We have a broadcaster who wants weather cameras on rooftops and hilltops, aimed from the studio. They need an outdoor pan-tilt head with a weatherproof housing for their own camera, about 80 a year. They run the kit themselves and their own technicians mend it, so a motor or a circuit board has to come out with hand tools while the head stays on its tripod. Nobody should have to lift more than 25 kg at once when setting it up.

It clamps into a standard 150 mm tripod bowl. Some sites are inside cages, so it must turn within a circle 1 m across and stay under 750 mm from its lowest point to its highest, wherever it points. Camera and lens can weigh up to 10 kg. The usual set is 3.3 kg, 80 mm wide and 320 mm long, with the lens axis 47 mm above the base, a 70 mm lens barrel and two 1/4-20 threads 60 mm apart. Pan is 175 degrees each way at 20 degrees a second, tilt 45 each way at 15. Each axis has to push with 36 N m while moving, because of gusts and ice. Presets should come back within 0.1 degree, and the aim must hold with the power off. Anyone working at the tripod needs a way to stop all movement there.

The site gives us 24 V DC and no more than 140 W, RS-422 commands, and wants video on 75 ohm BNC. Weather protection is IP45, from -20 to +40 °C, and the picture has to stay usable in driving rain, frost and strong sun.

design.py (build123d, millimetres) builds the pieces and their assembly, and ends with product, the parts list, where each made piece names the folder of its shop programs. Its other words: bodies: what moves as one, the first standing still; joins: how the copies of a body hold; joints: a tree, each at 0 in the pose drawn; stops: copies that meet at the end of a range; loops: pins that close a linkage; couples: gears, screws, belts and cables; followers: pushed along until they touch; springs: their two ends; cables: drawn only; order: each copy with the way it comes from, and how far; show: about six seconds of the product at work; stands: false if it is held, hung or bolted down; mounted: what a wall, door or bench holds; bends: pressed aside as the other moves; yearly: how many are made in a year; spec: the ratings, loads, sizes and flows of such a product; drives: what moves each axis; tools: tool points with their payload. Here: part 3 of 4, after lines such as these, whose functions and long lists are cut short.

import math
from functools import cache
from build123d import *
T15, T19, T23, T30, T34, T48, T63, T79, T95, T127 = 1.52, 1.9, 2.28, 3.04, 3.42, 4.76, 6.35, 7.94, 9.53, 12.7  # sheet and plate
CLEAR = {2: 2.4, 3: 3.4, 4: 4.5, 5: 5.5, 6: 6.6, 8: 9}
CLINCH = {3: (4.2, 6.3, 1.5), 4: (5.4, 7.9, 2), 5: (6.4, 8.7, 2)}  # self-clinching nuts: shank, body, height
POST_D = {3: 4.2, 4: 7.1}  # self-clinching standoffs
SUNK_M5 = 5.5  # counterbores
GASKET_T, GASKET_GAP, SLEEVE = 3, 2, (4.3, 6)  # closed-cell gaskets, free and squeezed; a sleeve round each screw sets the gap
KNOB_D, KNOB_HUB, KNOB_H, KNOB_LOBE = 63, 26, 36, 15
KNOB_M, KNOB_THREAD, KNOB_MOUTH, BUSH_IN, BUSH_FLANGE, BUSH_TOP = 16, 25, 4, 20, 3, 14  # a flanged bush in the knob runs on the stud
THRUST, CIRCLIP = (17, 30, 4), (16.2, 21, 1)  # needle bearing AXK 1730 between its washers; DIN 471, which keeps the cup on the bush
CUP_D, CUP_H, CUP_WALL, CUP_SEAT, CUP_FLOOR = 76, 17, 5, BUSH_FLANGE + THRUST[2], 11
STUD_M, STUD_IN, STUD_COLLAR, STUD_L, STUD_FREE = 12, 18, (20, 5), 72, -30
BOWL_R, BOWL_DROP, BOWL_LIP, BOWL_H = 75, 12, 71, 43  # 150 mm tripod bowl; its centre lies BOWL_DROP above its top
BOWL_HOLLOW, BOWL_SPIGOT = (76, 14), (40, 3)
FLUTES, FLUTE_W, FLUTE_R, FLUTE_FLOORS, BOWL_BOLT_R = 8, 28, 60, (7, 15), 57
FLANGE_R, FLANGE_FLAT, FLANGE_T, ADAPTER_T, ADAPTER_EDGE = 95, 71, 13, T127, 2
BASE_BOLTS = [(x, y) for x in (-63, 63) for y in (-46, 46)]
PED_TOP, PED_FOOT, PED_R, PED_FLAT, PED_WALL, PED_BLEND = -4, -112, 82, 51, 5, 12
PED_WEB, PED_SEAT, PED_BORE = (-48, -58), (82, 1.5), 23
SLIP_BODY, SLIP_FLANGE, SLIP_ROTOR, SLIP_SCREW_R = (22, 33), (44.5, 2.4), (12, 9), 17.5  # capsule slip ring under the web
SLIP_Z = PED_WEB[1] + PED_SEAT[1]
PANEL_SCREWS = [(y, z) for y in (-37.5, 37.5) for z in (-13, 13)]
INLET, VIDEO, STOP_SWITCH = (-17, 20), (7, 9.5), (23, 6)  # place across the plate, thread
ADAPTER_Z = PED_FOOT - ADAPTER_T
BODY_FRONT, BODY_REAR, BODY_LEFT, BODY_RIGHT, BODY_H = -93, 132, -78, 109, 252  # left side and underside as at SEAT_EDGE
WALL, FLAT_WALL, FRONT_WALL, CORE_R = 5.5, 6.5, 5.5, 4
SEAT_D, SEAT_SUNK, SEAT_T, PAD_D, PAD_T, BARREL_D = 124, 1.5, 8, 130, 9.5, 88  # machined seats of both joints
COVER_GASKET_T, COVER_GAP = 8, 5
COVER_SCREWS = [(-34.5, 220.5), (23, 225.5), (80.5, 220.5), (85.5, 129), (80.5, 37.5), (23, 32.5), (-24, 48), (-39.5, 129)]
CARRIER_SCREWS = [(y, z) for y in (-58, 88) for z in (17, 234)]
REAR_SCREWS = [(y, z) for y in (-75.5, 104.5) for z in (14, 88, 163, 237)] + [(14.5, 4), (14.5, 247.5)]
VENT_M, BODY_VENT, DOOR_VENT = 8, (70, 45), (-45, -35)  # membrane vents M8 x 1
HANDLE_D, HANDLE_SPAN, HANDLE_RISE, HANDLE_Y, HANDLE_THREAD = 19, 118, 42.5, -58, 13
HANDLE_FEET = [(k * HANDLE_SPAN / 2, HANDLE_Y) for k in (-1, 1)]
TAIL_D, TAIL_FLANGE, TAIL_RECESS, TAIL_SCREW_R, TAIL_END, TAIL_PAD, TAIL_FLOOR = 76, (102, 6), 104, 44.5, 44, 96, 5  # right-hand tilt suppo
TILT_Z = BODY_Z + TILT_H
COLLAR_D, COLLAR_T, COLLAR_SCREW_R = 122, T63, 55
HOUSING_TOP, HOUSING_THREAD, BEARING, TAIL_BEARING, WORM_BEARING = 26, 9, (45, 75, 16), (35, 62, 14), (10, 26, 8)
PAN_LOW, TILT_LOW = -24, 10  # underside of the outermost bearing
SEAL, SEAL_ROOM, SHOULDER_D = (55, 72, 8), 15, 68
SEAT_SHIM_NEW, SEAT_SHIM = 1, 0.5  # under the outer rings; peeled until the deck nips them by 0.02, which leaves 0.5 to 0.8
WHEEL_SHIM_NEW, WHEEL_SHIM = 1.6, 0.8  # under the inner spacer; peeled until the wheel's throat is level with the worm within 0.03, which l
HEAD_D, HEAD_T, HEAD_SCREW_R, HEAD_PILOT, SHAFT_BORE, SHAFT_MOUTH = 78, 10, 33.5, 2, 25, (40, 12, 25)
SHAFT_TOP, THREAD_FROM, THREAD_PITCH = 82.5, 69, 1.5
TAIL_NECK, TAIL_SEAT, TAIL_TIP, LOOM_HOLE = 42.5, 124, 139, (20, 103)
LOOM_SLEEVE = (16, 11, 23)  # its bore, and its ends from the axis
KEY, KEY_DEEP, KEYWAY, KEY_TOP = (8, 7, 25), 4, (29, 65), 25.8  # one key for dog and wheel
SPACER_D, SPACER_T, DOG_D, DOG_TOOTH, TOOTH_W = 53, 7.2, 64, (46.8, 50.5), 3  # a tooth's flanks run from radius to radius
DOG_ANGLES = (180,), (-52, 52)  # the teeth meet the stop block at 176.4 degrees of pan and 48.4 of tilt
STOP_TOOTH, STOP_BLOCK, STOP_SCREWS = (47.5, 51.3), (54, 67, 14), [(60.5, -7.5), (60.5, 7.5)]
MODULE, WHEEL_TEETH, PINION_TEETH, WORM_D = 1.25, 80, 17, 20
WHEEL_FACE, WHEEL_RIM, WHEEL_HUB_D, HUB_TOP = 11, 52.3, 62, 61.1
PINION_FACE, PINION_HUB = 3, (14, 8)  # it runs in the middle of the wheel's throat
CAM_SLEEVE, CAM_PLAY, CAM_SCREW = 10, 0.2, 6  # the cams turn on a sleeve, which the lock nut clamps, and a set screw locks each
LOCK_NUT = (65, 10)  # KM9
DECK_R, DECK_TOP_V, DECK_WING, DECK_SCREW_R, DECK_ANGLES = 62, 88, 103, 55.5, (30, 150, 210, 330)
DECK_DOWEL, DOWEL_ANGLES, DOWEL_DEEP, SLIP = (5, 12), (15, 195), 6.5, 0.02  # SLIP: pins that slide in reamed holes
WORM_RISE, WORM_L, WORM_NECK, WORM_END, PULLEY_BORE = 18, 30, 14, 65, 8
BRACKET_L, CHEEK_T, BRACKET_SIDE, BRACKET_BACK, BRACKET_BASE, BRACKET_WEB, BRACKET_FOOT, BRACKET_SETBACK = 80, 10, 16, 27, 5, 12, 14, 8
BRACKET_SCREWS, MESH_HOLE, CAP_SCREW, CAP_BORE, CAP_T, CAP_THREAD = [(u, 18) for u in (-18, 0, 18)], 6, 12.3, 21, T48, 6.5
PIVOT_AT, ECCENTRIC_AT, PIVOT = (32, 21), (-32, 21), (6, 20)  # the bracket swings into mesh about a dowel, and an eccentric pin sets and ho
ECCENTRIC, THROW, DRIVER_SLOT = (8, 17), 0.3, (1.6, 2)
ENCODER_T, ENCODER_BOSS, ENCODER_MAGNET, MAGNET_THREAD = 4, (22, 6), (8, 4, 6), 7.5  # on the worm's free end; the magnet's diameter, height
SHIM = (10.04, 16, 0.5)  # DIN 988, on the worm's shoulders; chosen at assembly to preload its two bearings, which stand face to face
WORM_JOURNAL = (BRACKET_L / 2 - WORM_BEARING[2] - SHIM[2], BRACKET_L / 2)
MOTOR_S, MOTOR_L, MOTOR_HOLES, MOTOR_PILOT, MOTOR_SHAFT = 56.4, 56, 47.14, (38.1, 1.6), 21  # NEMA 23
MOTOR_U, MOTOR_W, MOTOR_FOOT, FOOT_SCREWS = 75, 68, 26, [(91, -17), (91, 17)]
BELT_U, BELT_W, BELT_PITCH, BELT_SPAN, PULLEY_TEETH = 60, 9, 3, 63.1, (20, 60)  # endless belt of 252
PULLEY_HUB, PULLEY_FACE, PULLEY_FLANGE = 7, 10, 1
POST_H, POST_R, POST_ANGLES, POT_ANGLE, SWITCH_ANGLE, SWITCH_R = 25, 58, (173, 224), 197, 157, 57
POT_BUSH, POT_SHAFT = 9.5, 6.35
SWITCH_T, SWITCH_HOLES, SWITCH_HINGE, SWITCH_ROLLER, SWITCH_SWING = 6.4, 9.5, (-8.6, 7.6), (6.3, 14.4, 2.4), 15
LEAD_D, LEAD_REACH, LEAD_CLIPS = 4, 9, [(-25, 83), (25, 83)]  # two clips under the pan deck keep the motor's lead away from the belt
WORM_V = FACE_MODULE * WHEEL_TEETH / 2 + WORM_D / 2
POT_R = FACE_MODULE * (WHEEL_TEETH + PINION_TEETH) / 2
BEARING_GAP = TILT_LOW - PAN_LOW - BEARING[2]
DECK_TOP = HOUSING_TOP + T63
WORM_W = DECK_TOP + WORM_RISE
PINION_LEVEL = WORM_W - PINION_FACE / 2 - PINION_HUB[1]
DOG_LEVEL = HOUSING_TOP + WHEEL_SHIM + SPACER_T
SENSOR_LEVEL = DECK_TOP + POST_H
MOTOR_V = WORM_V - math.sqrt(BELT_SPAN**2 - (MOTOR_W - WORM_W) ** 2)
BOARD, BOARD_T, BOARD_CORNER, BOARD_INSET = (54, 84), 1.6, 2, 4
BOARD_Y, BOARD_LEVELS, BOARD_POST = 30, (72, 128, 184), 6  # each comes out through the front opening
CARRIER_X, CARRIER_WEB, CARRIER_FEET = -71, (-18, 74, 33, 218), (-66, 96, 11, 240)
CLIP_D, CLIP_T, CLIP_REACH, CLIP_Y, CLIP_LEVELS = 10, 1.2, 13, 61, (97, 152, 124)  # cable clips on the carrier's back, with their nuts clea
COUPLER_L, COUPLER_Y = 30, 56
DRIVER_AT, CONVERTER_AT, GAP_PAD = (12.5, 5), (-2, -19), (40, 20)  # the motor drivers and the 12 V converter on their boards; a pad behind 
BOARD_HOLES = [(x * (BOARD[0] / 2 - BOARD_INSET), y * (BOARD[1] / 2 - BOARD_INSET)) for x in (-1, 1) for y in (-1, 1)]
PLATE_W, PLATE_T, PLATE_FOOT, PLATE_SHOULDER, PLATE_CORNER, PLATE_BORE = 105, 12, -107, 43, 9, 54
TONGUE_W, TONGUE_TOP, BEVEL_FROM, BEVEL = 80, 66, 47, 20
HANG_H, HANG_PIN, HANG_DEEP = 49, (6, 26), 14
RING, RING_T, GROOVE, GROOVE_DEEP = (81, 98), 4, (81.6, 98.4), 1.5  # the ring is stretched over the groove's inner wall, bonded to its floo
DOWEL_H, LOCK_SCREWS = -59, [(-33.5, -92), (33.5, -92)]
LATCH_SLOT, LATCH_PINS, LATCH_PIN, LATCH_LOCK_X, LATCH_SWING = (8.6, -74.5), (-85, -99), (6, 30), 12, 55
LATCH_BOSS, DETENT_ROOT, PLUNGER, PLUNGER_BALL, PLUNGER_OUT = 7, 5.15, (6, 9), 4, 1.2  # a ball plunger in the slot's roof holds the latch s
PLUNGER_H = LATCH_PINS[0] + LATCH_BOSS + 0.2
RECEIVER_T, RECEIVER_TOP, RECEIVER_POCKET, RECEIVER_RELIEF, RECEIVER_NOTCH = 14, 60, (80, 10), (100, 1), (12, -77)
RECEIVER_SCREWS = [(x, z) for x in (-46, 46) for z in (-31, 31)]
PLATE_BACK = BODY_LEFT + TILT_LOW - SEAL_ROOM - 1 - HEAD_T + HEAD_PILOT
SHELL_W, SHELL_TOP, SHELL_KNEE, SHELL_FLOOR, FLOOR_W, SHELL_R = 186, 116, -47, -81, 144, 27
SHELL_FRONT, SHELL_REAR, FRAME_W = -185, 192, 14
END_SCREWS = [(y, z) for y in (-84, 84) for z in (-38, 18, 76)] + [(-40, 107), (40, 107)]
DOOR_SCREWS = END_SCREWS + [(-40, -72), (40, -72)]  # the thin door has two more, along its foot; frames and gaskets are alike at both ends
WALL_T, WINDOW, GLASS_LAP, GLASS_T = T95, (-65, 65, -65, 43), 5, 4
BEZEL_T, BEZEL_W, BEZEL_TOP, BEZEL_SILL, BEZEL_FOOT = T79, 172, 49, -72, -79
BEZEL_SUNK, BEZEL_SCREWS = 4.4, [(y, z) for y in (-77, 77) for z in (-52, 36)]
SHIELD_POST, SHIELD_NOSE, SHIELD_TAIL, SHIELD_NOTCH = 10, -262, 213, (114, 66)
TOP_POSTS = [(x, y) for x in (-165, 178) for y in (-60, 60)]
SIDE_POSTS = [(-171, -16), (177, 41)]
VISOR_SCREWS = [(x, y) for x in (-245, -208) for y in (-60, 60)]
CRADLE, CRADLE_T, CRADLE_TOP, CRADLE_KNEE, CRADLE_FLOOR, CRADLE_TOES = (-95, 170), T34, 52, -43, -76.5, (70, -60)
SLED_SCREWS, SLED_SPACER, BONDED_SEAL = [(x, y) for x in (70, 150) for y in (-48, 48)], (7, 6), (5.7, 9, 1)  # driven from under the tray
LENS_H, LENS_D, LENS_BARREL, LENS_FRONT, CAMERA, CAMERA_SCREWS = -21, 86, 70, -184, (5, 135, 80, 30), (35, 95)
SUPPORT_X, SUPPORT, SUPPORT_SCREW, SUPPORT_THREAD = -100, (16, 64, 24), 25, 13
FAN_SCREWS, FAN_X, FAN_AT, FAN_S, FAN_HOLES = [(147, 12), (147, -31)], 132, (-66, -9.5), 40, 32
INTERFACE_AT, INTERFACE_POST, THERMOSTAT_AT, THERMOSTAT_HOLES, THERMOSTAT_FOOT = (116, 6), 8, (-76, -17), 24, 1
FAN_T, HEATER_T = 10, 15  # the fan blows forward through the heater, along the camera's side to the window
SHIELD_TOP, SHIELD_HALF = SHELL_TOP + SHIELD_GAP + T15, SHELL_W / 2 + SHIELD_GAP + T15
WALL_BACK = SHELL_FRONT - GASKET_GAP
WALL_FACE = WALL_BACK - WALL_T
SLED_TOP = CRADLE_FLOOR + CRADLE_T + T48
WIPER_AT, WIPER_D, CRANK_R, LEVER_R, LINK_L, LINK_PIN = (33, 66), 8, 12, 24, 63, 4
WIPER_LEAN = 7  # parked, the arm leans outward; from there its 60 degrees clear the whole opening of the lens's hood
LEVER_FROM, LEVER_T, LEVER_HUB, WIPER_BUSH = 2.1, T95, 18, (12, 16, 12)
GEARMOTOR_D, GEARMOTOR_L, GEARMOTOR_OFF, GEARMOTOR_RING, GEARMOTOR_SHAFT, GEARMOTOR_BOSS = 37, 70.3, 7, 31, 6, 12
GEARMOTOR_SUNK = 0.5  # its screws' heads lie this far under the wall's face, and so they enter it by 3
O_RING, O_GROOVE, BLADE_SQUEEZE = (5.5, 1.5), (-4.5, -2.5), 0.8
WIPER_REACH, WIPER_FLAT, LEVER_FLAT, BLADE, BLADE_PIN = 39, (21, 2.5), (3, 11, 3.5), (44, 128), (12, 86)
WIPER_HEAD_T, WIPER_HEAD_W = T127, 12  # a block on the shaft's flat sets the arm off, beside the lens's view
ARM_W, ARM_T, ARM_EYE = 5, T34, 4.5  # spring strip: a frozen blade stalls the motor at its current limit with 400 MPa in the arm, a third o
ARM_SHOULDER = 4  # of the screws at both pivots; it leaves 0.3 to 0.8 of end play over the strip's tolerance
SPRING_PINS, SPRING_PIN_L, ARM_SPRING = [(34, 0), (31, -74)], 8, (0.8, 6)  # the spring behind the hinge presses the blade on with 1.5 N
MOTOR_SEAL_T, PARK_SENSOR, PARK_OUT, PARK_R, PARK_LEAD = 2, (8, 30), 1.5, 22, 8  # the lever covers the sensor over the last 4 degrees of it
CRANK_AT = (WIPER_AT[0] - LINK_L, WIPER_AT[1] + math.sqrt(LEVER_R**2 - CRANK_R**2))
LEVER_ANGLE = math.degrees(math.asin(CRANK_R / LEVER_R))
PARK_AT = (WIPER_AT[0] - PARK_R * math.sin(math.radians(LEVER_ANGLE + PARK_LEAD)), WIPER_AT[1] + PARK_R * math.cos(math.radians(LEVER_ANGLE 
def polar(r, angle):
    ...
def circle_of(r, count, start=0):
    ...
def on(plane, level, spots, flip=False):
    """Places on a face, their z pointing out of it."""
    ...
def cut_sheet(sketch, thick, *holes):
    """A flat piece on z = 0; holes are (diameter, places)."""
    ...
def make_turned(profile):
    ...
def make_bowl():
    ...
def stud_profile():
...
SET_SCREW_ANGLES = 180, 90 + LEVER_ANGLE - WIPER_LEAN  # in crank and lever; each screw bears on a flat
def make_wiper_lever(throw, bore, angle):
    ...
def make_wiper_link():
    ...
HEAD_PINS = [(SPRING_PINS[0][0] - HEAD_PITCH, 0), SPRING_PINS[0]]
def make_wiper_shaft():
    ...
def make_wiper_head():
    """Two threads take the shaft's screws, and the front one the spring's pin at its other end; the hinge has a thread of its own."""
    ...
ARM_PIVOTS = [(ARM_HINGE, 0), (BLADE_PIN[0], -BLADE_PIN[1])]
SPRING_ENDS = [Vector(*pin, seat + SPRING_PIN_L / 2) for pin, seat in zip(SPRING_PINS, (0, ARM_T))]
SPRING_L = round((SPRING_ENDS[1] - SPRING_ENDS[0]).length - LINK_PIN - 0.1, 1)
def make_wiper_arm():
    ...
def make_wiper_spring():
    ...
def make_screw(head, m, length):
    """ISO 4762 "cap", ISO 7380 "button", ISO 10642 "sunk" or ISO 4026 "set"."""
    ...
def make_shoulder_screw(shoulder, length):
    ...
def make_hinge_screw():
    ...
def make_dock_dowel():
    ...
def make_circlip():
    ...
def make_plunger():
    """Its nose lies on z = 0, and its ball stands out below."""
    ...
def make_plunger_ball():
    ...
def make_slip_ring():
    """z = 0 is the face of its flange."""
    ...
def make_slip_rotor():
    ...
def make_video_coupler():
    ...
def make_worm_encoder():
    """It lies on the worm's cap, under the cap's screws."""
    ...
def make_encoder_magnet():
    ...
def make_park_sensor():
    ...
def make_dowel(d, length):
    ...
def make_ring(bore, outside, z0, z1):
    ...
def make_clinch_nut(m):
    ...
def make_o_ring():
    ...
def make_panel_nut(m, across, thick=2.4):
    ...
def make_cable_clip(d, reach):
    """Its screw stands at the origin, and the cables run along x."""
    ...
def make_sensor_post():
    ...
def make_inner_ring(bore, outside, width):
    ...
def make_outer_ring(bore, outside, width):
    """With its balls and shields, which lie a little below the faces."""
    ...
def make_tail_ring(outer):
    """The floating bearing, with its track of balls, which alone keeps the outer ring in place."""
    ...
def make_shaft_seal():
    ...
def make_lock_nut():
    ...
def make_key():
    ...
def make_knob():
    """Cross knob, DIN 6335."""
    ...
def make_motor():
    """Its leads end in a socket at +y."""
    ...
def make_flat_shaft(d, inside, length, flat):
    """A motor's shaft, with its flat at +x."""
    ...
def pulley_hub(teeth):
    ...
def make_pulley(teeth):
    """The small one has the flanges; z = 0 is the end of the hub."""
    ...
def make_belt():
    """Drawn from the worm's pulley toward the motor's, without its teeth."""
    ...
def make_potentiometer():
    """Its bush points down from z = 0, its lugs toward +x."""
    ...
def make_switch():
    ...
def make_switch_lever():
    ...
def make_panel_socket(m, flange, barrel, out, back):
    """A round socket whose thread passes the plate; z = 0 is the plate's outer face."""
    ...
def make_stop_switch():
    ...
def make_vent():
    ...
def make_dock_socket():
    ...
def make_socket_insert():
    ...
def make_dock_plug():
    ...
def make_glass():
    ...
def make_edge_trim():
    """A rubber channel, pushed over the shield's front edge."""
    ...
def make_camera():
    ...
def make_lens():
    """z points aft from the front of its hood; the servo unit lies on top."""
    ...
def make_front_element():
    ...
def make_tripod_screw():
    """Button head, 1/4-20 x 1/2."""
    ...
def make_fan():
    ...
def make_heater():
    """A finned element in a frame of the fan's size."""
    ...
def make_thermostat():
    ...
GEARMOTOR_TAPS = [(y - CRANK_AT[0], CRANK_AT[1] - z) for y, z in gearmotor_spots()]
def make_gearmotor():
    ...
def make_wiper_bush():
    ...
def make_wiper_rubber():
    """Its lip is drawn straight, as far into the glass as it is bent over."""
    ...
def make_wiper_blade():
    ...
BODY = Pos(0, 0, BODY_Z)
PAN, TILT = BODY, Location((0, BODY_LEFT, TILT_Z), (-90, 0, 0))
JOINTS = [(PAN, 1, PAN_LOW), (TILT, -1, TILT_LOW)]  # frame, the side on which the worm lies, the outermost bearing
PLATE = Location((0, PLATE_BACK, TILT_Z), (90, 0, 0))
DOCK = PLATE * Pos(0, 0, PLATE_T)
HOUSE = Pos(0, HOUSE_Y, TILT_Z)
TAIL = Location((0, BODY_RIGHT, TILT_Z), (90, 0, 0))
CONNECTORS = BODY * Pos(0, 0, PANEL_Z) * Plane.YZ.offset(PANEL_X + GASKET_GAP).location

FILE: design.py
BOARDS = [BODY * Location((CARRIER_X - BOARD_POST, BOARD_Y, z), (0, -90, 0)) for z in BOARD_LEVELS]
INTERFACE = HOUSE * Plane((INTERFACE_AT[0], CRADLE_Y - INTERFACE_POST, INTERFACE_AT[1]), x_dir=(0, 0, -1), z_dir=(0, -1, 0)).location
LATCH = Plane((LATCH_SLOT[0] / 2, PLATE_BACK - PLATE_T / 2, TILT_Z + LATCH_PINS[0]), x_dir=(0, -1, 0), z_dir=(-1, 0, 0)).location
CRANK, ROCKER = (HOUSE * Plane((WALL_FACE, *at), x_dir=(0, 1, 0), z_dir=(-1, 0, 0)).location for at in (CRANK_AT, WIPER_AT))
LEVERS = [CRANK * Location((0, 0, LEVER_FROM), (0, 0, 180)), ROCKER * Location((0, 0, LEVER_FROM), (0, 0, -90 - LEVER_ANGLE))]
LINK_PINS = [lever * Pos(throw, 0, LEVER_T) for lever, throw in zip(LEVERS, (CRANK_R, LEVER_R))]
SPINDLE = ROCKER * Rot(0, 0, -WIPER_LEAN)
WIPER_HEAD = SPINDLE * Plane((WIPER_FLAT[1], 0, 0), x_dir=(0, 0, 1), z_dir=(1, 0, 0)).location
ARM = WIPER_HEAD * Pos(0, 0, WIPER_HEAD_T)
SPRING_WAY = (SPRING_ENDS[1] - SPRING_ENDS[0]).normalized()
WIPER_SPRING = ARM * Plane((SPRING_ENDS[0] + SPRING_ENDS[1] - SPRING_WAY * SPRING_L) / 2, z_dir=SPRING_WAY).location
PARK = HOUSE * Plane((WALL_FACE - PARK_OUT, *PARK_AT), x_dir=(0, 1, 0), z_dir=(-1, 0, 0)).location
DETENT = PLATE * Location((0, PLUNGER_H, PLATE_T / 2), (-90, 0, 0))
SLIP_RING, KNOB_TOP = BODY * Pos(0, 0, SLIP_Z), Pos(0, 0, KNOB_H)
CLIP_X, (PAN_CLIP, TILT_CLIP, VIDEO_CLIP) = CARRIER_X + CLIP_D / 2 + CLIP_T, CLIP_LEVELS
HEATER_X = FAN_X - FAN_T - HEATER_T
LENS = HOUSE * Pos(0, 0, LENS_H) * Plane.YZ.offset(LENS_FRONT).location
SIDEWAYS = Rot(0, 90, 0)

def within(frame, places):
    return [frame * p for p in places]


def across(frame, x):
    """The place of a flat piece that stands across the frame's x."""
    return frame * Plane.YZ.offset(x).location


def each(level, spots=((0, 0),), flip=False):
    """Places at one level of both joints, the pan's first."""
    return [p for frame, side, _ in JOINTS for p in within(frame, on(Plane.XY, level, [(u, side * v) for u, v in spots], flip))]


def laid(level, thick):
    """A flat piece on both joints; the tilt joint has it turned over."""
    return [PAN * Pos(0, 0, level), TILT * Location((0, 0, level + thick), (180, 0, 0))]


def stacked(level, height):
    """Two pieces one on the other; the second is turned over, so that it works the other way round."""
    return [Pos(0, 0, level), Location((0, 0, level + height), (0, 180, 0))]


def pinion_turn(angle):
    """Puts a tooth of the pinion into the wheel's nearest gap."""
    step = 360 / WHEEL_TEETH
    return angle + 180 - (step * round(angle / step) - angle) * WHEEL_TEETH / PINION_TEETH


WORMS = [frame * Plane((0, side * WORM_V, WORM_W), x_dir=(0, side, 0), z_dir=(1, 0, 0)).location for frame, side, _ in JOINTS]
BRACKETS = [frame * Location((0, side * WORM_V, DECK_TOP), (0, 0, 90 - 90 * side)) for frame, side, _ in JOINTS]
MOTORS = [frame * Plane((MOTOR_U, side * MOTOR_V, MOTOR_W), x_dir=(0, 0, side), z_dir=(-1, 0, 0)).location for frame, side, _ in JOINTS]
BELTS = [frame * Plane((BELT_U, side * WORM_V, WORM_W), x_dir=(0, side * (MOTOR_V - WORM_V), MOTOR_W - WORM_W), z_dir=(1, 0, 0)).location for frame, side, _ in JOINTS]
WORM_PULLEYS = [worm * Pos(0, 0, BELT_U - PULLEY_FACE / 2 - PULLEY_HUB) for worm in WORMS]
MOTOR_PULLEYS = [motor * Pos(0, 0, MOTOR_U - BELT_U - PULLEY_FACE / 2 - PULLEY_FLANGE - PULLEY_HUB) for motor in MOTORS]
WORM_BEARINGS = [worm * Pos(0, 0, z) for worm in WORMS for z in (-WORM_JOURNAL[1], WORM_JOURNAL[0] + SHIM[2])]
WORM_SHIMS = [worm * Pos(0, 0, z) for worm in WORMS for z in (-WORM_JOURNAL[0] - SHIM[2], WORM_JOURNAL[0])]
DRIVE_ENDS, FREE_ENDS = ([worm * Rot(turn, 0, 0) * Pos(0, 0, BRACKET_L / 2) for worm in WORMS] for turn in (0, 180))
ENCODERS = [end * Pos(0, 0, CAP_T) for end in FREE_ENDS]
PINIONS = [frame * Location((*polar(POT_R, side * POT_ANGLE), PINION_LEVEL), (0, 0, pinion_turn(side * POT_ANGLE))) for frame, side, _ in JOINTS]
POTS = [frame * Location((*polar(POT_R, side * POT_ANGLE), SENSOR_LEVEL + T30), (0, 0, side * 90)) for frame, side, _ in JOINTS]
# Each finger comes to its roller from the side of the lever's hinge
SWITCHES = [frame * switch_place(side) * p for frame, side, _ in JOINTS for p in stacked(SENSOR_LEVEL + T30, 2 * SWITCH_T)]
LIMIT_CAMS = [frame * Rot(0, 0, cam_angle(side, end) + 90) * p * Rot(0, 0, -90) for frame, side, _ in JOINTS for end, p in zip((-1, 1), stacked(HUB_TOP, CAM_SLEEVE))]
PAN_BEARINGS = [PAN * Pos(0, 0, z) for z in (PAN_LOW, TILT_LOW)]
PANEL_PARTS = [CONNECTORS * Pos(y, 0) for y, _ in (INLET, VIDEO, STOP_SWITCH)]


def shield_places(top, side):
    return within(HOUSE, on(Plane.XY, top, TOP_POSTS) + on(Plane.XZ, side, SIDE_POSTS) + on(Plane.XZ, -side, SIDE_POSTS, True))


def in_cradle(depth, spots):
    """Places on the cradle's wall, so far in from the shell."""
    return within(HOUSE, on(Plane.XZ, depth - CRADLE_Y, spots))


SLEEVES = [*within(CONNECTORS, on(Plane.XY, -GASKET_GAP, PANEL_SCREWS)), *within(BODY, on(Plane.YZ, BODY_REAR, REAR_SCREWS)),
           *within(HOUSE, on(Plane.YZ, WALL_BACK, END_SCREWS) + on(Plane.YZ, SHELL_REAR, DOOR_SCREWS))]

if __name__ == "__main__":
    screw, board = cache(make_screw), make_board()
    collar, deck, wheel, worm, eccentric, stop_block = make_collar(), make_drive_deck(), make_worm_wheel(), make_worm(), make_mesh_eccentric(), make_stop_block()
    worm_bracket, worm_cap, motor_bracket, sensor_plate, pinion = make_worm_bracket(), make_worm_cap(), make_motor_bracket(), make_sensor_plate(), make_sensor_pinion()
    spacer, seal, key, lock_nut, post = make_turned(inner_spacer_profile(SPACER_T)), make_shaft_seal(), make_key(), make_lock_nut(), make_sensor_post()
    inner, outer, small_inner, small_outer = make_inner_ring(*BEARING), make_outer_ring(*BEARING), make_inner_ring(*WORM_BEARING), make_outer_ring(*WORM_BEARING)
    motor, motor_shaft, belt = make_motor(), make_flat_shaft(PULLEY_BORE, 28, MOTOR_SHAFT, 18), make_belt()
    motor_pulley, worm_pulley = (make_pulley(n) for n in PULLEY_TEETH)
    pot, pot_shaft, pot_nut, switch, lever = make_potentiometer(), make_dowel(POT_SHAFT, 25.5), make_panel_nut(POT_BUSH, 12), make_switch(), make_switch_lever()
    nut_bar, hang_pin, latch_pin, vent = make_nut_bar(), make_dowel(*HANG_PIN), make_dowel(*LATCH_PIN), make_vent()
    shim, sleeve, long_sleeve = make_ring(*SHIM[:2], 0, SHIM[2]), make_ring(*SLEEVE, 0, GASKET_GAP), make_ring(*SLEEVE, 0, COVER_GAP)
    nut3, nut4, nut5 = (make_clinch_nut(m) for m in CLINCH)
    insert, link_screw, tripod_screw = make_ring(4, 5, -6, 0), make_shoulder_screw(4, 7), make_tripod_screw()
    arm_screw, spring_pin, deck_dowel, pivot = make_shoulder_screw(ARM_SHOULDER, 4), make_shoulder_screw(SPRING_PIN_L, 4), make_dowel(*DECK_DOWEL), make_dowel(*PIVOT)
    seat_shim, encoder, magnet = make_ring(SHOULDER_D, BEARING[1] - 0.2, -SEAT_SHIM, 0), make_worm_encoder(), make_encoder_magnet()
    sled_spacer, bonded_seal = make_ring(CLEAR[5], SLED_SPACER[0], -SLED_SPACER[1], 0), make_ring(*BONDED_SEAL[:2], 0, BONDED_SEAL[2])
    board_post, interface_post, shield_post = make_ring(3, POST_D[3], 0, BOARD_POST), make_ring(3, POST_D[3], 0, INTERFACE_POST), make_ring(4, POST_D[4], 0, SHIELD_POST)
    end_frame, end_gasket, clip, lead_clip = make_end_frame(), make_end_gasket(), make_cable_clip(CLIP_D, CLIP_REACH), make_cable_clip(LEAD_D, LEAD_REACH)
    cam, cam_sleeve, wheel_shim = make_limit_cam(), make_turned(inner_spacer_profile(CAM_SLEEVE)), make_ring(BEARING[0] + 0.1, SPACER_D, 0, WHEEL_SHIM)
    gap_pad = cut_sheet(panel_outline(GAP_PAD, 1), BOARD_POST - T15)
    squeeze = (GASKET_T - GASKET_GAP) / 2
    assembly = Compound(children=[
        BODY * Pos(0, 0, ADAPTER_Z) * make_bowl(),  # Bowl-1
        BODY * Pos(0, 0, ADAPTER_Z - BOWL_H + BOWL_HOLLOW[1]) * make_turned(stud_profile()),  # Bowl stud-1
        KNOB_TOP * make_turned(cup_profile()),  # Clamp cup-1
        KNOB_TOP * make_knob_bush(),  # Knob bush-1
        KNOB_TOP * make_ring(*THRUST[:2], BUSH_FLANGE, CUP_SEAT),  # Clamp bearing-1
        KNOB_TOP * Pos(0, 0, CIRCLIP_GROOVE[0]) * make_circlip(),  # Cup circlip-1
        Pos(0, 0, 0) * make_knob(),  # Clamp knob-1
        *[p * screw("cap", 6, 16) for p in within(BODY, on(Plane.XY, ADAPTER_Z - FLUTE_FLOORS[0], circle_of(BOWL_BOLT_R, 4), True))],  # Bowl screw
        BODY * Pos(0, 0, ADAPTER_Z) * make_adapter_plate(),  # Adapter plate-1
        *[p * screw("cap", 8, 25) for p in within(BODY, on(Plane.XY, PED_FOOT + FLANGE_T, BASE_BOLTS))],  # Base bolt
        BODY * make_pedestal(),  # Pedestal-1
        *[p * screw("cap", 5, 16) for p in within(BODY, on(Plane.XY, PED_WEB[1] + PED_SEAT[1], circle_of(HEAD_SCREW_R, 6), True))],  # Pedestal screw
        SLIP_RING * make_slip_ring(),  # Slip ring-1
        SLIP_RING * make_slip_rotor(),  # Slip ring rotor-1
        *[p * screw("cap", 3, 8) for p in within(SLIP_RING, on(Plane.XY, -SLIP_FLANGE[1], circle_of(SLIP_SCREW_R, 3, 90), True))],  # Slip ring screw
        *[p * sleeve for p in SLEEVES],  # Gasket sleeve
        CONNECTORS * Pos(0, 0, squeeze - GASKET_T) * make_connector_gasket(),  # Connector gasket-1
        CONNECTORS * make_connector_plate(),  # Connector plate-1
        *[p * screw("button", 3, 8) for p in within(CONNECTORS, on(Plane.XY, T23, PANEL_SCREWS))],  # Panel screw
        PANEL_PARTS[0] * Pos(0, 0, T23) * make_panel_socket(INLET[1], 24, 20, 11, 15),  # Inlet socket-1
        PANEL_PARTS[0] * Pos(0, 0, -2.4) * make_panel_nut(INLET[1], 23),  # Inlet nut-1
        PANEL_PARTS[1] * Pos(0, 0, T23) * make_panel_socket(VIDEO[1], 12.7, 9.6, 12, 15),  # Video socket-1
        PANEL_PARTS[1] * Pos(0, 0, -2.4) * make_panel_nut(VIDEO[1], 12),  # Video nut-1
        PANEL_PARTS[2] * make_stop_switch(),  # Stop switch-1
        PANEL_PARTS[2] * Pos(0, 0, T23) * make_panel_nut(STOP_SWITCH[1], 8),  # Stop switch nut-1
        BODY * make_casing(),  # Casing-1
        BODY * Pos(0, HANDLE_Y, BODY_H) * make_handle(),  # Handle-1
        *[p * screw("cap", 8, 16) for p in within(BODY, on(Plane.XY, BODY_H - FLAT_WALL, HANDLE_FEET, True))],  # Handle screw
        across(BODY, BODY_FRONT - (COVER_GAP + COVER_GASKET_T) / 2) * make_front_gasket(),  # Front gasket-1
        *[p * long_sleeve for p in within(BODY, on(Plane.YZ, BODY_FRONT, COVER_SCREWS, True))],  # Cover sleeve
        across(BODY, BODY_FRONT - COVER_GAP - T23) * make_front_cover(),  # Front cover-1
        *[p * screw("button", 4, 12) for p in within(BODY, on(Plane.YZ, BODY_FRONT - COVER_GAP - T23, COVER_SCREWS, True))],  # Front cover screw
        across(BODY, BODY_REAR - squeeze) * make_rear_gasket(),  # Rear gasket-1
        across(BODY, BODY_REAR + GASKET_GAP) * make_rear_cover(),  # Rear cover-1
        *[p * screw("button", 4, 12) for p in within(BODY, on(Plane.YZ, BODY_REAR + GASKET_GAP + T30, REAR_SCREWS))],  # Rear cover screw
        across(BODY, BODY_REAR + GASKET_GAP + T30) * Pos(*BODY_VENT) * vent,  # Vent-1
        BODY * make_board_carrier(),  # Board carrier-1
        *[p * nut4 for p in within(BODY, on(Plane.YZ, BODY_FRONT + FRONT_WALL + T15, CARRIER_SCREWS) + on(Plane.YZ, CARRIER_X - T15, clip_spots(), True))],  # Carrier nut
        *[p * screw("button", 4, 10) for p in within(BODY, on(Plane.YZ, BODY_FRONT, CARRIER_SCREWS, True))],  # Carrier screw
        *[p * board_post for p in within(BODY, on(Plane.YZ, CARRIER_X, board_spots(), True))],  # Board post
        *[p * clip for p in within(BODY, on(Plane.YZ, CARRIER_X, clip_spots()))],  # Cable clip
        *[p * screw("button", 4, 6) for p in within(BODY, on(Plane.YZ, CARRIER_X + 2 * CLIP_T, clip_spots()))],  # Clip screw
        BODY * Location((CLIP_X, COUPLER_Y, VIDEO_CLIP), (90, 0, 0)) * make_video_coupler(),  # Video coupler-1
        *[b * Pos(x, y, T15 - BOARD_POST) * gap_pad for b, (x, y) in ((BOARDS[1], (0, DRIVER_AT[1])), (BOARDS[0], CONVERTER_AT))],  # Gap pad
        BOARDS[0] * board,  # Supply board-1
        BOARDS[1] * board,  # Driver board-1
        BOARDS[2] * board,  # Control board-1
        *[p * screw("button", 3, 6) for b in BOARDS + [INTERFACE] for p in within(b, on(Plane.XY, BOARD_T, BOARD_HOLES))],  # Board screw
        PAN * make_bearing_housing(PAN_LOW, 1),  # Pan housing-1
        PAN * make_joint_shaft(PAN_LOW, False),  # Pan shaft-1
        *[p * inner for p in PAN_BEARINGS],  # Pan bearing inner
        *[p * outer for p in PAN_BEARINGS],  # Pan bearing outer
        PAN * Pos(0, 0, PAN_LOW + BEARING[2]) * make_turned(outer_spacer_profile()),  # Outer spacer-1
        PAN * Pos(0, 0, PAN_LOW + BEARING[2]) * make_turned(inner_spacer_profile(BEARING_GAP)),  # Bearing sleeve-1
        TILT * make_bearing_housing(TILT_LOW, -1),  # Tilt housing-1
        TILT * make_joint_shaft(TILT_LOW, True),  # Tilt shaft-1
        across(TILT * Pos(0, 0, LOOM_HOLE[1]), 0) * make_ring(LOOM_SLEEVE[0], LOOM_HOLE[0], -LOOM_SLEEVE[2], -LOOM_SLEEVE[1]),  # Loom grommet-1
        TILT * Pos(0, 0, TILT_LOW) * inner,  # Tilt bearing inner-1
        TILT * Pos(0, 0, TILT_LOW) * outer,  # Tilt bearing outer-1
        TILT * Pos(0, 0, TAIL_SEAT) * make_tail_ring(False),  # Tail bearing inner-1
        TILT * Pos(0, 0, TAIL_SEAT) * make_tail_ring(True),  # Tail bearing outer-1
        TAIL * make_tail_support(),  # Tail support-1
        *[p * screw("sunk", 4, 12) for p in within(TAIL, on(Plane.XY, 0, circle_of(TAIL_SCREW_R, 4, 45), True))],  # Tail screw
        *[frame * Pos(0, 0, low - SEAL_ROOM) * seal for frame, _, low in JOINTS],  # Shaft seal
        *[frame * Pos(0, 0, low) * seat_shim for frame, _, low in JOINTS],  # Seat shim
        *[p * collar for p in each(SEAT_SUNK - COLLAR_T)],  # Collar
        *[p * screw("button", 4, 20) for p in each(SEAT_SUNK - COLLAR_T, circle_of(COLLAR_SCREW_R, 6), True)],  # Collar screw
        *[p * deck for p in laid(HOUSING_TOP, T63)],  # Drive deck
        *[p * screw("cap", 4, 14) for p in each(DECK_TOP, [polar(DECK_SCREW_R, a) for a in DECK_ANGLES])],  # Deck screw
        *[p * deck_dowel for p in each(HOUSING_TOP - DOWEL_DEEP, deck_dowels())],  # Deck dowel
        *[p * lead_clip for p in within(PAN, on(Plane.XY, HOUSING_TOP, LEAD_CLIPS, True))],  # Lead clip
        *[p * screw("button", 4, 6) for p in within(PAN, on(Plane.XY, HOUSING_TOP - 2 * CLIP_T, LEAD_CLIPS, True))],  # Lead clip screw
        *[p * stop_block for p in each(DECK_TOP)],  # Stop block
        *[p * screw("cap", 5, 12) for p in each(DECK_TOP + T63, STOP_SCREWS)],  # Block screw
        *[p * wheel_shim for p in each(HOUSING_TOP)],  # Wheel shim
        *[p * spacer for p in each(HOUSING_TOP + WHEEL_SHIM)],  # Inner spacer
        *[p * key for p in each(DOG_LEVEL + 0.2, [(KEY_DEEP - BEARING[0] / 2, 0)])],  # Key
        PAN * Pos(0, 0, DOG_LEVEL) * make_stop_dog(DOG_ANGLES[0]),  # Pan dog-1
        TILT * Pos(0, 0, DOG_LEVEL) * make_stop_dog(DOG_ANGLES[1]),  # Tilt dog-1
        *[p * wheel for p in each(WORM_W)],  # Worm wheel
        *[p * cam_sleeve for p in each(HUB_TOP)],  # Cam sleeve
        LIMIT_CAMS[0] * cam,  # Right limit cam-1
        LIMIT_CAMS[1] * cam,  # Left limit cam-1
        LIMIT_CAMS[2] * cam,  # Up limit cam-1
        LIMIT_CAMS[3] * cam,  # Down limit cam-1
        *[p * cam_screw_place(SPACER_D / 2 + CAM_SCREW) * screw("set", 3, CAM_SCREW) for p in LIMIT_CAMS],  # Cam screw
        *[p * lock_nut for p in each(HUB_TOP + CAM_SLEEVE)],  # Lock nut
        *[p * worm_bracket for p in BRACKETS],  # Worm bracket
        *[p * screw("cap", 5, 20) for b in BRACKETS for p in within(b, on(Plane.XY, BRACKET_FOOT, BRACKET_SCREWS))],  # Bracket screw
        *[b * Pos(*PIVOT_AT, BRACKET_FOOT - PIVOT[1]) * pivot for b in BRACKETS],  # Bracket pivot
        *[b * Pos(*ECCENTRIC_AT) * Pos(-THROW, 0) * eccentric for b in BRACKETS],  # Mesh eccentric
        *[p * worm for p in WORMS],  # Worm
        *[p * small_inner for p in WORM_BEARINGS],  # Worm bearing inner
        *[p * small_outer for p in WORM_BEARINGS],  # Worm bearing outer
        *[p * shim for p in WORM_SHIMS],  # Worm shim
        *[p * worm_cap for ends in zip(DRIVE_ENDS, FREE_ENDS) for p in ends],  # Worm cap
        *[p * screw("cap", 3, 10) for end in DRIVE_ENDS for p in within(end, on(Plane.XY, CAP_T, cap_spots()))],  # Cap screw
        *[p * magnet for p in FREE_ENDS],  # Encoder magnet
        *[p * encoder for p in ENCODERS],  # Worm encoder
        *[p * screw("cap", 3, 14) for end in ENCODERS for p in within(end, on(Plane.XY, ENCODER_T, cap_spots()))],  # Encoder screw
        *[p * worm_pulley for p in WORM_PULLEYS],  # Worm pulley
        *[p * motor_pulley for p in MOTOR_PULLEYS],  # Motor pulley
        *[p * Pos(PULLEY_BORE / 2 + 3.5, 0, 3.5) * SIDEWAYS * screw("set", 4, 4) for pair in zip(WORM_PULLEYS, MOTOR_PULLEYS) for p in pair],  # Pulley screw
        *[p * belt for p in BELTS],  # Belt
        *[p * motor_bracket for p in each(DECK_TOP, [(MOTOR_U, MOTOR_V)])],  # Motor bracket
        *[p * screw("button", 5, 10) for p in each(DECK_TOP + T30, foot_spots())],  # Foot screw
        *[p * motor for p in MOTORS],  # Motor
        *[p * motor_shaft for p in MOTORS],  # Motor shaft
        *[m * Pos(0, k * MOTOR_HOLES / 2, T30) * nut_bar for m in MOTORS for k in (-1, 1)],  # Nut bar
        *[p * screw("cap", 5, 14) for m in MOTORS for p in within(m, on(Plane.XY, -5, motor_spots(), True))],  # Motor screw
        *[p * post for p in each(DECK_TOP, [polar(POST_R, a) for a in POST_ANGLES])],  # Sensor post
        *[p * sensor_plate for p in laid(SENSOR_LEVEL, T30)],  # Sensor plate
        *[p * screw("button", 4, 10) for p in each(SENSOR_LEVEL + T30, [polar(POST_R, a) for a in POST_ANGLES])],  # Post screw
        *[p * pot for p in POTS],  # Potentiometer
        *[p * Pos(0, 0, -20.6) * pot_shaft for p in POTS],  # Potentiometer shaft
        *[p * Pos(0, 0, -T30 - 2.4) * pot_nut for p in POTS],  # Potentiometer nut
        *[p * pinion for p in PINIONS],  # Sensor pinion
        *[p * Pos(POT_SHAFT / 2 + 4, 0, PINION_HUB[1] / 2) * SIDEWAYS * screw("set", 3, 4) for p in PINIONS],  # Pinion screw
        *[p * switch for p in SWITCHES],  # Limit switch
        *[p * lever for p in SWITCHES],  # Switch lever
        *[p * screw("cap", 2, 16) for p in each(SENSOR_LEVEL + T30 + 2 * SWITCH_T, SWITCH_SCREWS)],  # Switch screw
        PLATE * make_tilt_plate(),  # Tilt plate-1
        *[p * screw("cap", 5, 14) for p in within(PLATE, on(Plane.XY, PLATE_T - SUNK_M5, circle_of(HEAD_SCREW_R, 6)))],  # Plate screw
        *[PLATE * Pos(k * (TONGUE_W / 2 - HANG_DEEP), HANG_H, PLATE_T / 2) * Rot(0, k * 90, 0) * hang_pin for k in (-1, 1)],  # Hanger pin
        DOCK * Pos(0, 0, (RECEIVER_RELIEF[1] - GROOVE_DEEP - RING_T) / 2) * make_face_seal(),  # Face seal-1
        DOCK * make_dock_socket(),  # Dock socket-1
        DOCK * make_socket_insert(),  # Socket insert-1
        *[p * screw("button", 3, 8) for p in within(DOCK, on(Plane.XY, 1, socket_spots()))],  # Socket screw
        LATCH * make_latch(),  # Latch-1
        LATCH * Pos(0, 0, T79) * make_ring(6.4, 12, 0, 0.5),  # Latch washer-1
        *[PLATE * Pos(-LATCH_PIN[1] / 2 + 0.5, y, PLATE_T / 2) * SIDEWAYS * latch_pin for y in LATCH_PINS],  # Latch pin
        *[DOCK * Pos(LATCH_LOCK_X, y) * screw("set", 4, 3) for y in LATCH_PINS],  # Latch screw
        DETENT * make_plunger(),  # Latch plunger-1
        DETENT * Pos(0, 0, PLUNGER_BALL / 2 - PLUNGER_OUT) * make_plunger_ball(),  # Plunger ball-1
        DOCK * make_receiver(),  # Receiver-1
        DOCK * Pos(0, DOWEL_H) * make_dock_dowel(),  # Dock dowel-1
        DOCK * make_dock_plug(),  # Dock plug-1
        *[p * screw("cap", 3, 5) for p in within(DOCK, on(Plane.XY, RECEIVER_POCKET[1] - 1, socket_spots(), True))],  # Plug screw
        *[p * screw("cap", 5, 16) for p in within(DOCK, on(Plane.XY, SUNK_M5, RECEIVER_SCREWS, True))],  # Receiver screw
        *[p * screw("cap", 6, 25) for p in within(DOCK, on(Plane.XY, RECEIVER_T, LOCK_SCREWS))],  # Lock screw
        HOUSE * make_shell(),  # Shell-1
        HOUSE * make_tray(),  # Tray-1
        *[across(HOUSE, x) * end_frame for x in (SHELL_FRONT, SHELL_REAR - T79)],  # End frame
        *[across(HOUSE, x - squeeze) * end_gasket for x in (WALL_BACK, SHELL_REAR)],  # End gasket
        across(HOUSE, SHELL_REAR + GASKET_GAP) * make_rear_door(),  # Rear door-1
        *[p * screw("button", 4, 12) for p in within(HOUSE, on(Plane.YZ, SHELL_REAR + GASKET_GAP + T30, DOOR_SCREWS))],  # Door screw
        across(HOUSE, SHELL_REAR + GASKET_GAP + T30) * Pos(*DOOR_VENT) * vent,  # Vent-2
        across(HOUSE, WALL_FACE) * make_front_wall(),  # Front wall-1
        *[p * screw("sunk", 4, 18) for p in within(HOUSE, on(Plane.YZ, WALL_FACE, END_SCREWS, True))],  # Wall screw
        across(HOUSE, WALL_FACE + GLASS_T - squeeze) * make_window_seal(),  # Window seal-1
        across(HOUSE, WALL_FACE) * make_glass(),  # Window-1
        across(HOUSE, WALL_FACE - BEZEL_T) * make_window_frame(),  # Window frame-1
        *[p * screw("cap", 4, 12) for p in within(HOUSE, on(Plane.YZ, WALL_FACE - BEZEL_T + BEZEL_SUNK, BEZEL_SCREWS, True))],  # Frame screw
        *[p * shield_post for p in shield_places(SHELL_TOP - T19, CRADLE_Y)],  # Shield post
        HOUSE * make_sun_shield(),  # Sun shield-1
        HOUSE * make_edge_trim(),  # Edge trim-1
        *[p * screw("button", 4, 8) for p in shield_places(SHIELD_TOP, SHIELD_HALF) + within(HOUSE, on(Plane.XY, SHIELD_TOP, VISOR_SCREWS[2:]))],  # Shield screw
        HOUSE * Pos(0, 0, SHIELD_TOP) * make_nose_cover(),  # Nose cover-1

        *[p * screw("button", 4, 8) for p in within(HOUSE, on(Plane.XY, SHIELD_TOP + T15, VISOR_SCREWS[:2]))],  # Nose cover screw
        HOUSE * make_visor(),  # Visor-1
        *[p * insert for p in within(HOUSE, on(Plane.XY, SHIELD_TOP - T15, VISOR_SCREWS))],  # Visor insert
        HOUSE * make_cradle(),  # Cradle-1
        *[p * nut5 for p in in_cradle(CRADLE_T, RECEIVER_SCREWS)],  # Cradle nut
        *[p * sled_spacer for p in within(HOUSE, on(Plane.XY, CRADLE_FLOOR + CRADLE_T, SLED_SCREWS))],  # Sled spacer
        *[p * interface_post for p in in_cradle(0, interface_spots())],  # Interface post
        INTERFACE * board,  # Interface board-1
        in_cradle(CRADLE_T, [THERMOSTAT_AT])[0] * make_thermostat(),  # Thermostat-1
        *[p * screw("button", 3, 4) for p in in_cradle(CRADLE_T + THERMOSTAT_FOOT, thermostat_spots())],  # Thermostat screw
        HOUSE * Pos(0, 0, SLED_TOP - T48) * make_camera_sled(),  # Camera sled-1
        *[p * bonded_seal for p in within(HOUSE, on(Plane.XY, SHELL_FLOOR, SLED_SCREWS, True))],  # Sled seal
        *[p * screw("button", 5, 14) for p in within(HOUSE, on(Plane.XY, SHELL_FLOOR - BONDED_SEAL[2], SLED_SCREWS, True))],  # Sled screw
        HOUSE * make_camera(),  # Camera-1
        LENS * make_lens(),  # Lens-1
        LENS * make_front_element(),  # Front element-1
        *[p * tripod_screw for p in within(HOUSE, on(Plane.XY, SLED_TOP - T48, [(x, 0) for x in CAMERA_SCREWS], True))],  # Camera screw
        across(HOUSE * Pos(0, 0, SLED_TOP), SUPPORT_X) * make_lens_support(),  # Lens support-1
        *[p * screw("sunk", 4, 16) for p in within(HOUSE, on(Plane.XY, SLED_TOP - T48, support_spots(), True))],  # Support screw
        HOUSE * make_fan_bracket(),  # Fan bracket-1
        *[p * nut4 for p in within(HOUSE, on(Plane.XZ, CRADLE_Y - T23, FAN_SCREWS, True))],  # Fan bracket nut
        *[p * nut3 for p in within(HOUSE, on(Plane.YZ, FAN_X + T23, fan_spots()))],  # Fan nut
        *[p * screw("button", 4, 6) for p in within(HOUSE, on(Plane.XZ, SHELL_W / 2, FAN_SCREWS))],  # Fan bracket screw
        across(HOUSE, FAN_X - FAN_T) * Pos(*FAN_AT) * make_fan(),  # Fan-1
        across(HOUSE, HEATER_X) * Pos(*FAN_AT) * make_heater(),  # Heater-1
        *[p * screw("cap", 3, 30) for p in within(HOUSE, on(Plane.YZ, HEATER_X, fan_spots(), True))],  # Fan screw
        CRANK * Pos(0, 0, -WALL_T) * make_gearmotor(),  # Wiper motor-1
        CRANK * Pos(0, 0, -WALL_T) * make_flat_shaft(GEARMOTOR_SHAFT, 5.9, 21, 12),  # Wiper motor shaft-1
        *[p * screw("sunk", 3, 12) for p in within(CRANK, on(Plane.XY, -GEARMOTOR_SUNK, GEARMOTOR_TAPS))],  # Wiper motor screw
        CRANK * make_ring(GEARMOTOR_SHAFT, GEARMOTOR_BOSS, -1 - MOTOR_SEAL_T, -1),  # Crank seal-1
        PARK * make_park_sensor(),  # Park sensor-1
        LEVERS[0] * make_wiper_lever(CRANK_R, GEARMOTOR_SHAFT, SET_SCREW_ANGLES[0]),  # Wiper crank-1
        LEVERS[1] * make_wiper_lever(LEVER_R, WIPER_D, SET_SCREW_ANGLES[1]),  # Wiper lever-1
        *[p * Pos(flat + 5, 0, LEVER_FROM + LEVER_T / 2) * SIDEWAYS * screw("set", 4, 5) for p, flat in ((CRANK, GEARMOTOR_SHAFT / 2 - 0.5), (SPINDLE, LEVER_FLAT[2]))],  # Lever screw
        CRANK * Pos(-CRANK_R, 0, LEVER_FROM + LEVER_T + 0.5) * make_wiper_link(),  # Wiper link-1
        *[p * link_screw for p in LINK_PINS],  # Link screw
        ROCKER * make_wiper_bush(),  # Wiper bush-1
        SPINDLE * make_wiper_shaft(),  # Wiper shaft-1
        ROCKER * Pos(0, 0, sum(O_GROOVE) / 2) * make_o_ring(),  # Wiper seal-1
        WIPER_HEAD * make_wiper_head(),  # Wiper head-1
        *[p * screw("cap", 3, 12) for p in within(WIPER_HEAD, on(Plane.XY, -2 * WIPER_FLAT[1], HEAD_PINS, True))],  # Wiper head screw
        ARM * make_wiper_arm(),  # Wiper arm-1
        ARM * make_wiper_blade(),  # Wiper blade-1
        ARM * make_wiper_rubber(),  # Wiper rubber-1
        ARM * Pos(*ARM_PIVOTS[0]) * make_hinge_screw(),  # Hinge screw-1
        ARM * Pos(*ARM_PIVOTS[1]) * arm_screw,  # Arm screw-1
        *[ARM * Pos(*pin, seat) * spring_pin for pin, seat in zip(SPRING_PINS, (0, ARM_T))],  # Spring pin
        WIPER_SPRING * make_wiper_spring(),  # Wiper spring-1
    ])


# ---- The product
WHITE, GREY, BLACK, BRIGHT, STEEL = "#e6e1d6 paint", "#a9a9a6 paint", "#17181a paint", "aluminium", "stainless steel"
BAR, SHEET, CAST, TURNING, STAINLESS = "aluminium 6061-T6", "aluminium 5052-H32", "aluminium A356", "stainless steel 303", "stainless steel 304"
BRONZE, BRASS, ALLOY, HARD, ACETAL = "phosphor bronze", "brass C360", "alloy steel 42CrMo4", "wear steel 450 HB", "acetal (POM)"
SPRING_STRIP = "stainless spring steel 301"
SPONGE = "foam"  # closed-cell sponge, EPDM where it is black and silicone where it is red
X, Y, Z, FRONT, LEFT, BELOW = [1, 0, 0], [0, 1, 0], [0, 0, 1], [-1, 0, 0], [0, -1, 0], [0, 0, -1]


def at(frame, x=0, y=0, z=0):
    return [round(v, 3) for v in (frame * Pos(x, y, z)).position]


def way(frame, x=0, y=0, z=1):
    return [round(b - a, 3) for a, b in zip(at(frame), at(frame, x, y, z))]


def thread(male, d, pitch, z0, z1, x=0, y=0):
    return {"male": male, "d": d, "pitch": pitch, "from": [x, y, z0], "to": [x, y, z1]}


def made(material, finish, *names, **more):
    return {name: {"folder": name.lower().replace(" ", "_"), "material": material, "finish": finish, **more} for name in names}


def unit(bought, material, finish, grams, *threads):
    return {"bought": bought, "material": material, "finish": finish, "grams": grams, **({"threads": list(threads)} if threads else {})}


def bearing(name, bought, grams):
    return {f"{name} inner": unit(bought, "steel", "steel", 0.35 * grams), f"{name} outer": unit(bought, "steel", "steel", 0.65 * grams)}


def pulley(teeth, grams):
    set_screw = {"male": False, "d": 4, "pitch": 0.7, "from": [PULLEY_BORE / 2, 0, 3.5], "to": [pulley_hub(teeth), 0, 3.5]}
    return unit(f"timing pulley 3GT, 3 mm pitch, {teeth} teeth, 9 mm belt, bore 8", "aluminium 6061", BRIGHT, grams, set_screw)


def some(name, count=1, first=1):
    return [f"{name}-{k}" for k in range(first, first + count)]


def ones(*names):
    return [f"{name}-1" for name in names]


PER_JOINT = {"Collar screw": 6, "Deck screw": 4, "Deck dowel": 2, "Bracket screw": 3, "Worm bearing inner": 2, "Worm bearing outer": 2, "Worm cap": 2, "Cap screw": 4, "Pulley screw": 2,
             "Encoder screw": 4, "Worm shim": 2, "Block screw": 2, "Foot screw": 2, "Nut bar": 2, "Motor screw": 4, "Sensor post": 2, "Post screw": 2, "Limit switch": 2, "Switch lever": 2, "Switch screw": 2,
             "Cam screw": 2}


def of(j, *names):
    """The copies that belong to the pan joint (0) or the tilt joint (1)."""
    return [copy for name in names for copy in some(name, PER_JOINT.get(name, 1), j * PER_JOINT.get(name, 1) + 1)]


def put(copies, direction=None, travel=40, **more):
    return {"put": [copies] if isinstance(copies, str) else copies, **({"from": direction, "travel": travel} if direction else {}), **more}


STANDARD = {
    "Bowl screw": "ISO4762 M6x16", "Base bolt": "ISO4762 M8x25", "Pedestal screw": "ISO4762 M5x16", "Panel screw": "ISO7380 M3x8", "Handle screw": "ISO4762 M8x16",
    "Front cover screw": "ISO7380 M4x12", "Rear cover screw": "ISO7380 M4x12", "Carrier nut": "CLINCH M4", "Carrier screw": "ISO7380 M4x10", "Board post": "STANDOFF M3x6",
    "Board screw": "ISO7380 M3x6", "Tail screw": "ISO10642 M4x12", "Collar screw": "ISO7380 M4x20", "Deck screw": "ISO4762 M4x14", "Block screw": "ISO4762 M5x12",
    "Deck dowel": "ISO2338 5x12", "Bracket screw": "ISO4762 M5x20", "Bracket pivot": "ISO2338 6x20", "Cap screw": "ISO4762 M3x10", "Encoder screw": "ISO4762 M3x14",
    "Pulley screw": "ISO4026 M4x4", "Slip ring screw": "ISO4762 M3x8", "Nose cover screw": "ISO7380 M4x8",
    "Foot screw": "ISO7380 M5x10", "Motor screw": "ISO4762 M5x14", "Post screw": "ISO7380 M4x10", "Pinion screw": "ISO4026 M3x4", "Switch screw": "ISO4762 M2x16",
    "Plate screw": "ISO4762 M5x14", "Hanger pin": "ISO2338 6x26", "Socket screw": "ISO7380 M3x8", "Latch washer": "DIN137 M6", "Latch pin": "ISO2338 6x30",
    "Latch screw": "ISO4026 M4x3", "Plug screw": "ISO4762 M3x5", "Receiver screw": "ISO4762 M5x16", "Lock screw": "ISO4762 M6x25",
    "Door screw": "ISO7380 M4x12", "Wall screw": "ISO10642 M4x18", "Frame screw": "ISO4762 M4x12", "Shield post": "STANDOFF M4x10", "Shield screw": "ISO7380 M4x8",
    "Cradle nut": "CLINCH M5", "Interface post": "STANDOFF M3x8", "Thermostat screw": "ISO7380 M3x4", "Sled screw": "ISO7380 M5x14",
    "Support screw": "ISO10642 M4x16", "Fan bracket screw": "ISO7380 M4x6", "Fan screw": "ISO4762 M3x30", "Wiper motor screw": "ISO10642 M3x12", "Lever screw": "ISO4026 M4x5",
    "Clip screw": "ISO7380 M4x6", "Fan bracket nut": "CLINCH M4", "Fan nut": "CLINCH M3", "Cam screw": "ISO4026 M3x6", "Lead clip screw": "ISO7380 M4x6",
    "Wiper head screw": "ISO4762 M3x12",
}
STEPPER, POT, LIMIT = "NEMA stepper motor 23, 56 x 56, D shaft 8, 1.2 N m, 24 V 2 A", "five-turn precision potentiometer 22 mm, 10k", "roller-lever microswitch 20 x 10 x 6.4, SS-01GL2, gold contacts, 30 V 0.1 A"
RIBBON, VIDEO_CAMERA = "ribbon connector 57-series, 36 ways, panel socket", "2/3-inch box camera with servo zoom lens, 12 V 18 W"
GEARMOTOR, WIPER_BLADE = "spur gear motor, 37 round, 12 V 0.5 A, 35 rpm, 0.7 N m", "wiper blade 84 mm with holder"
CAPSULE, DETENT_PLUNGER = "capsule slip ring 22 x 33, 18 ways of 2 A and one 75 ohm coaxial way, 60 V", "press-in spring ball plunger 6 x 9, stainless, 12 N"
CAMS = ones("Right limit cam", "Left limit cam"), ones("Up limit cam", "Down limit cam")

pieces = {
    **made(CAST, WHITE, "Casing"), **made(CAST, GREY, "Pedestal"),
    **made(BAR, BLACK, "Adapter plate", "Clamp cup", "Collar", "Window frame", "Pan housing", "Tilt housing", "Wiper head"),
    **made(BAR, BLACK, "Bowl", threads=[thread(False, STUD_M, 1.75, BOWL_HOLLOW[1] - BOWL_H, 0)]),
    **made(BAR, WHITE, "Handle", "Tail support", "Front wall"),
    **made(BAR, BRIGHT, "Tilt plate", "Receiver", "Worm bracket", "Drive deck", "Camera sled", "Wiper crank", "Wiper lever"),
    **made(SHEET, WHITE, "Front cover", "Rear cover", "Shell", "Tray", "End frame", "Rear door", "Sun shield", "Nose cover"),
    **made(SHEET, BRIGHT, "Connector plate", "Board carrier", "Sensor plate", "Cradle", "Fan bracket"),
    **made(TURNING, STEEL, "Pan shaft", "Tilt shaft", "Inner spacer", "Outer spacer", "Bearing sleeve", "Cam sleeve", "Mesh eccentric", "Wiper shaft"),
    **made(BRASS, "brass", "Knob bush", threads=[thread(False, STUD_M, 1.75, -BUSH_IN, BUSH_FLANGE), thread(True, KNOB_M, 2, -BUSH_IN, -KNOB_MOUTH)]),
    **made(TURNING, "blackened steel", "Bowl stud", threads=[thread(True, STUD_M, 1.75, 4, STUD_IN), thread(True, STUD_M, 1.75, -STUD_L, STUD_FREE)]),
    **made(STAINLESS, STEEL, "Right limit cam", "Left limit cam", "Up limit cam", "Down limit cam", folder="limit_cam"),
    **made(STAINLESS, STEEL, "Worm cap", "Motor bracket", "Nut bar", "Latch", "Wiper spring"),
    **made(HARD, "blackened steel", "Pan dog", "Tilt dog", "Stop block"),
    **made(SPRING_STRIP, BLACK, "Wiper arm"), **made(ALLOY, "blackened steel", "Worm"), **made(BRONZE, "bronze", "Worm wheel", "Wiper link"),
    **made(ACETAL, "black plastic", "Sensor pinion", "Lens support"), **made("PA12", "#dccfae paint", "Visor"),
    **made(SPONGE, "black rubber", "Front gasket", "Rear gasket", "Connector gasket", "Window seal"), **made(SPONGE, "#d8432c plastic", "Face seal", "End gasket"),
    **made("FR4", "#1f6b3a plastic", "Supply board", "Driver board", "Control board", "Interface board"),
    **{name: {"bought": size, "finish": STEEL} for name, size in STANDARD.items()},
    "Visor insert": {"bought": "INSERT M4x6", "finish": "brass"}, "Wiper seal": {"bought": "ORING 5.5x1.5", "finish": "black rubber"},
    **bearing("Worm bearing", "angular-contact ball bearing 7000 A, 30 degrees, 10 x 26 x 8", 19),
    "Worm shim": unit("shim ring 10 x 16 x 0.5, steel, DIN 988", "steel", "steel", 0.5),
    "Seat shim": unit(f"peelable laminated shim ring 68 x 74.8, stainless, {SEAT_SHIM_NEW} thick before peeling, in leaves of 0.025", "stainless steel", STEEL, 3),
    "Wheel shim": unit(f"peelable laminated shim ring 45.1 x 53, stainless, {WHEEL_SHIM_NEW} thick before peeling, in leaves of 0.05", "stainless steel", STEEL, 3.8),
    "Gasket sleeve": unit("plain round spacer 6 x 2, bore 4.3, stainless", "stainless steel", STEEL, 0.2),
    "Cover sleeve": unit("plain round spacer 6 x 5, bore 4.3, stainless", "stainless steel", STEEL, 0.5),
    "Loom grommet": unit("rubber sleeve 16 x 20 x 12, epdm", "rubber", "black rubber", 1.6),
    **bearing("Pan bearing", "angular-contact ball bearing 7009, 45 x 75 x 16, matched back to back with light preload", 250),
    **bearing("Tilt bearing", "ball bearing 6009-2RS, 45 x 75 x 16", 245), **bearing("Tail bearing", "ball bearing 6007-2RS, 35 x 62 x 14", 155),
    "Clamp knob": unit("cross knob 63, M16 threaded bush, DIN 6335", "pa6", "black plastic", 70, thread(False, KNOB_M, 2, KNOB_H - KNOB_THREAD, KNOB_H - KNOB_MOUTH)),
    "Clamp bearing": unit("needle thrust bearing AXK 1730 with two AS washers, 17 x 30 x 4, stainless", "stainless steel", STEEL, 12),
    "Cup circlip": {**unit("circlip DIN 471 17 x 1, stainless", "stainless steel", STEEL, 0.8), "flexible": True},
    "Shaft seal": unit("rotary shaft seal 55 x 72 x 8, type A, nbr", "rubber", "black rubber", 30),
    "Crank seal": unit("rotary lip seal 6 x 12 x 2, type G, nbr", "rubber", "black rubber", 0.4),
    "Lock nut": unit("bearing lock nut KM9, M45 x 1.5, self-locking", "steel", "steel", 120, thread(False, BEARING[0], THREAD_PITCH, 0, LOCK_NUT[1])),
    "Key": unit("parallel key DIN6885 B 8 x 7 x 25, steel C45", "steel", "steel", 11),
    "Motor": unit(STEPPER, "steel", "#3a3c40 paint", 690), "Motor shaft": unit(STEPPER, "steel", "steel", 20),
    "Motor pulley": pulley(PULLEY_TEETH[0], 10), "Worm pulley": pulley(PULLEY_TEETH[1], 68),
    "Belt": unit("endless toothed belt 3GT, 3 mm pitch, 84 teeth, 9 wide, glass cord", "rubber", "black rubber", 6),
    "Worm encoder": unit("absolute magnetic angle encoder 32 x 32, 12 bits, PWM output, 5 V 0.02 A", "pbt", "black plastic", 10),
    "Encoder magnet": unit("diametral magnet in a holder 8 x 4, M4 stud", "stainless steel", STEEL, 2, thread(True, 4, 0.7, 0, -ENCODER_MAGNET[2])),
    "Slip ring": unit(CAPSULE, "pbt", "black plastic", 26), "Slip ring rotor": unit(CAPSULE, "pbt", "black plastic", 12),
    "Video coupler": unit("mated pair of miniature BNC cable connectors, 75 ohm", "brass", "nickel", 10),
    "Gap pad": unit("soft silicone thermal gap pad 40 x 20 x 5, 3 W/m K", "silicone", "grey plastic", 10),
    "Sensor post": unit("male-female hexagon standoff M4 x 25 + 6, 7 across flats, brass", "brass", "brass", 8, thread(True, 4, 0.7, 0, -6), thread(False, 4, 0.7, POST_H, POST_H - 9)),
    "Potentiometer": unit(POT, "plastic", "#24509c plastic", 14, thread(True, POT_BUSH, 0.794, 0, -7.9)), "Potentiometer shaft": unit(POT, "steel", "steel", 6),
    "Potentiometer nut": unit("panel nut 3/8-32", "brass", "nickel", 1.2, thread(False, POT_BUSH, 0.794, 0, 2.4)),
    "Limit switch": unit(LIMIT, "pbt", "black plastic", 1.6), "Switch lever": unit(LIMIT, "stainless steel 301", STEEL, 0.25),
    "Inlet socket": unit("sealed circular panel connector M20, 12 pins, 60 V 7 A", "brass", "nickel", 22, thread(True, INLET[1], 1, 0, -8)),
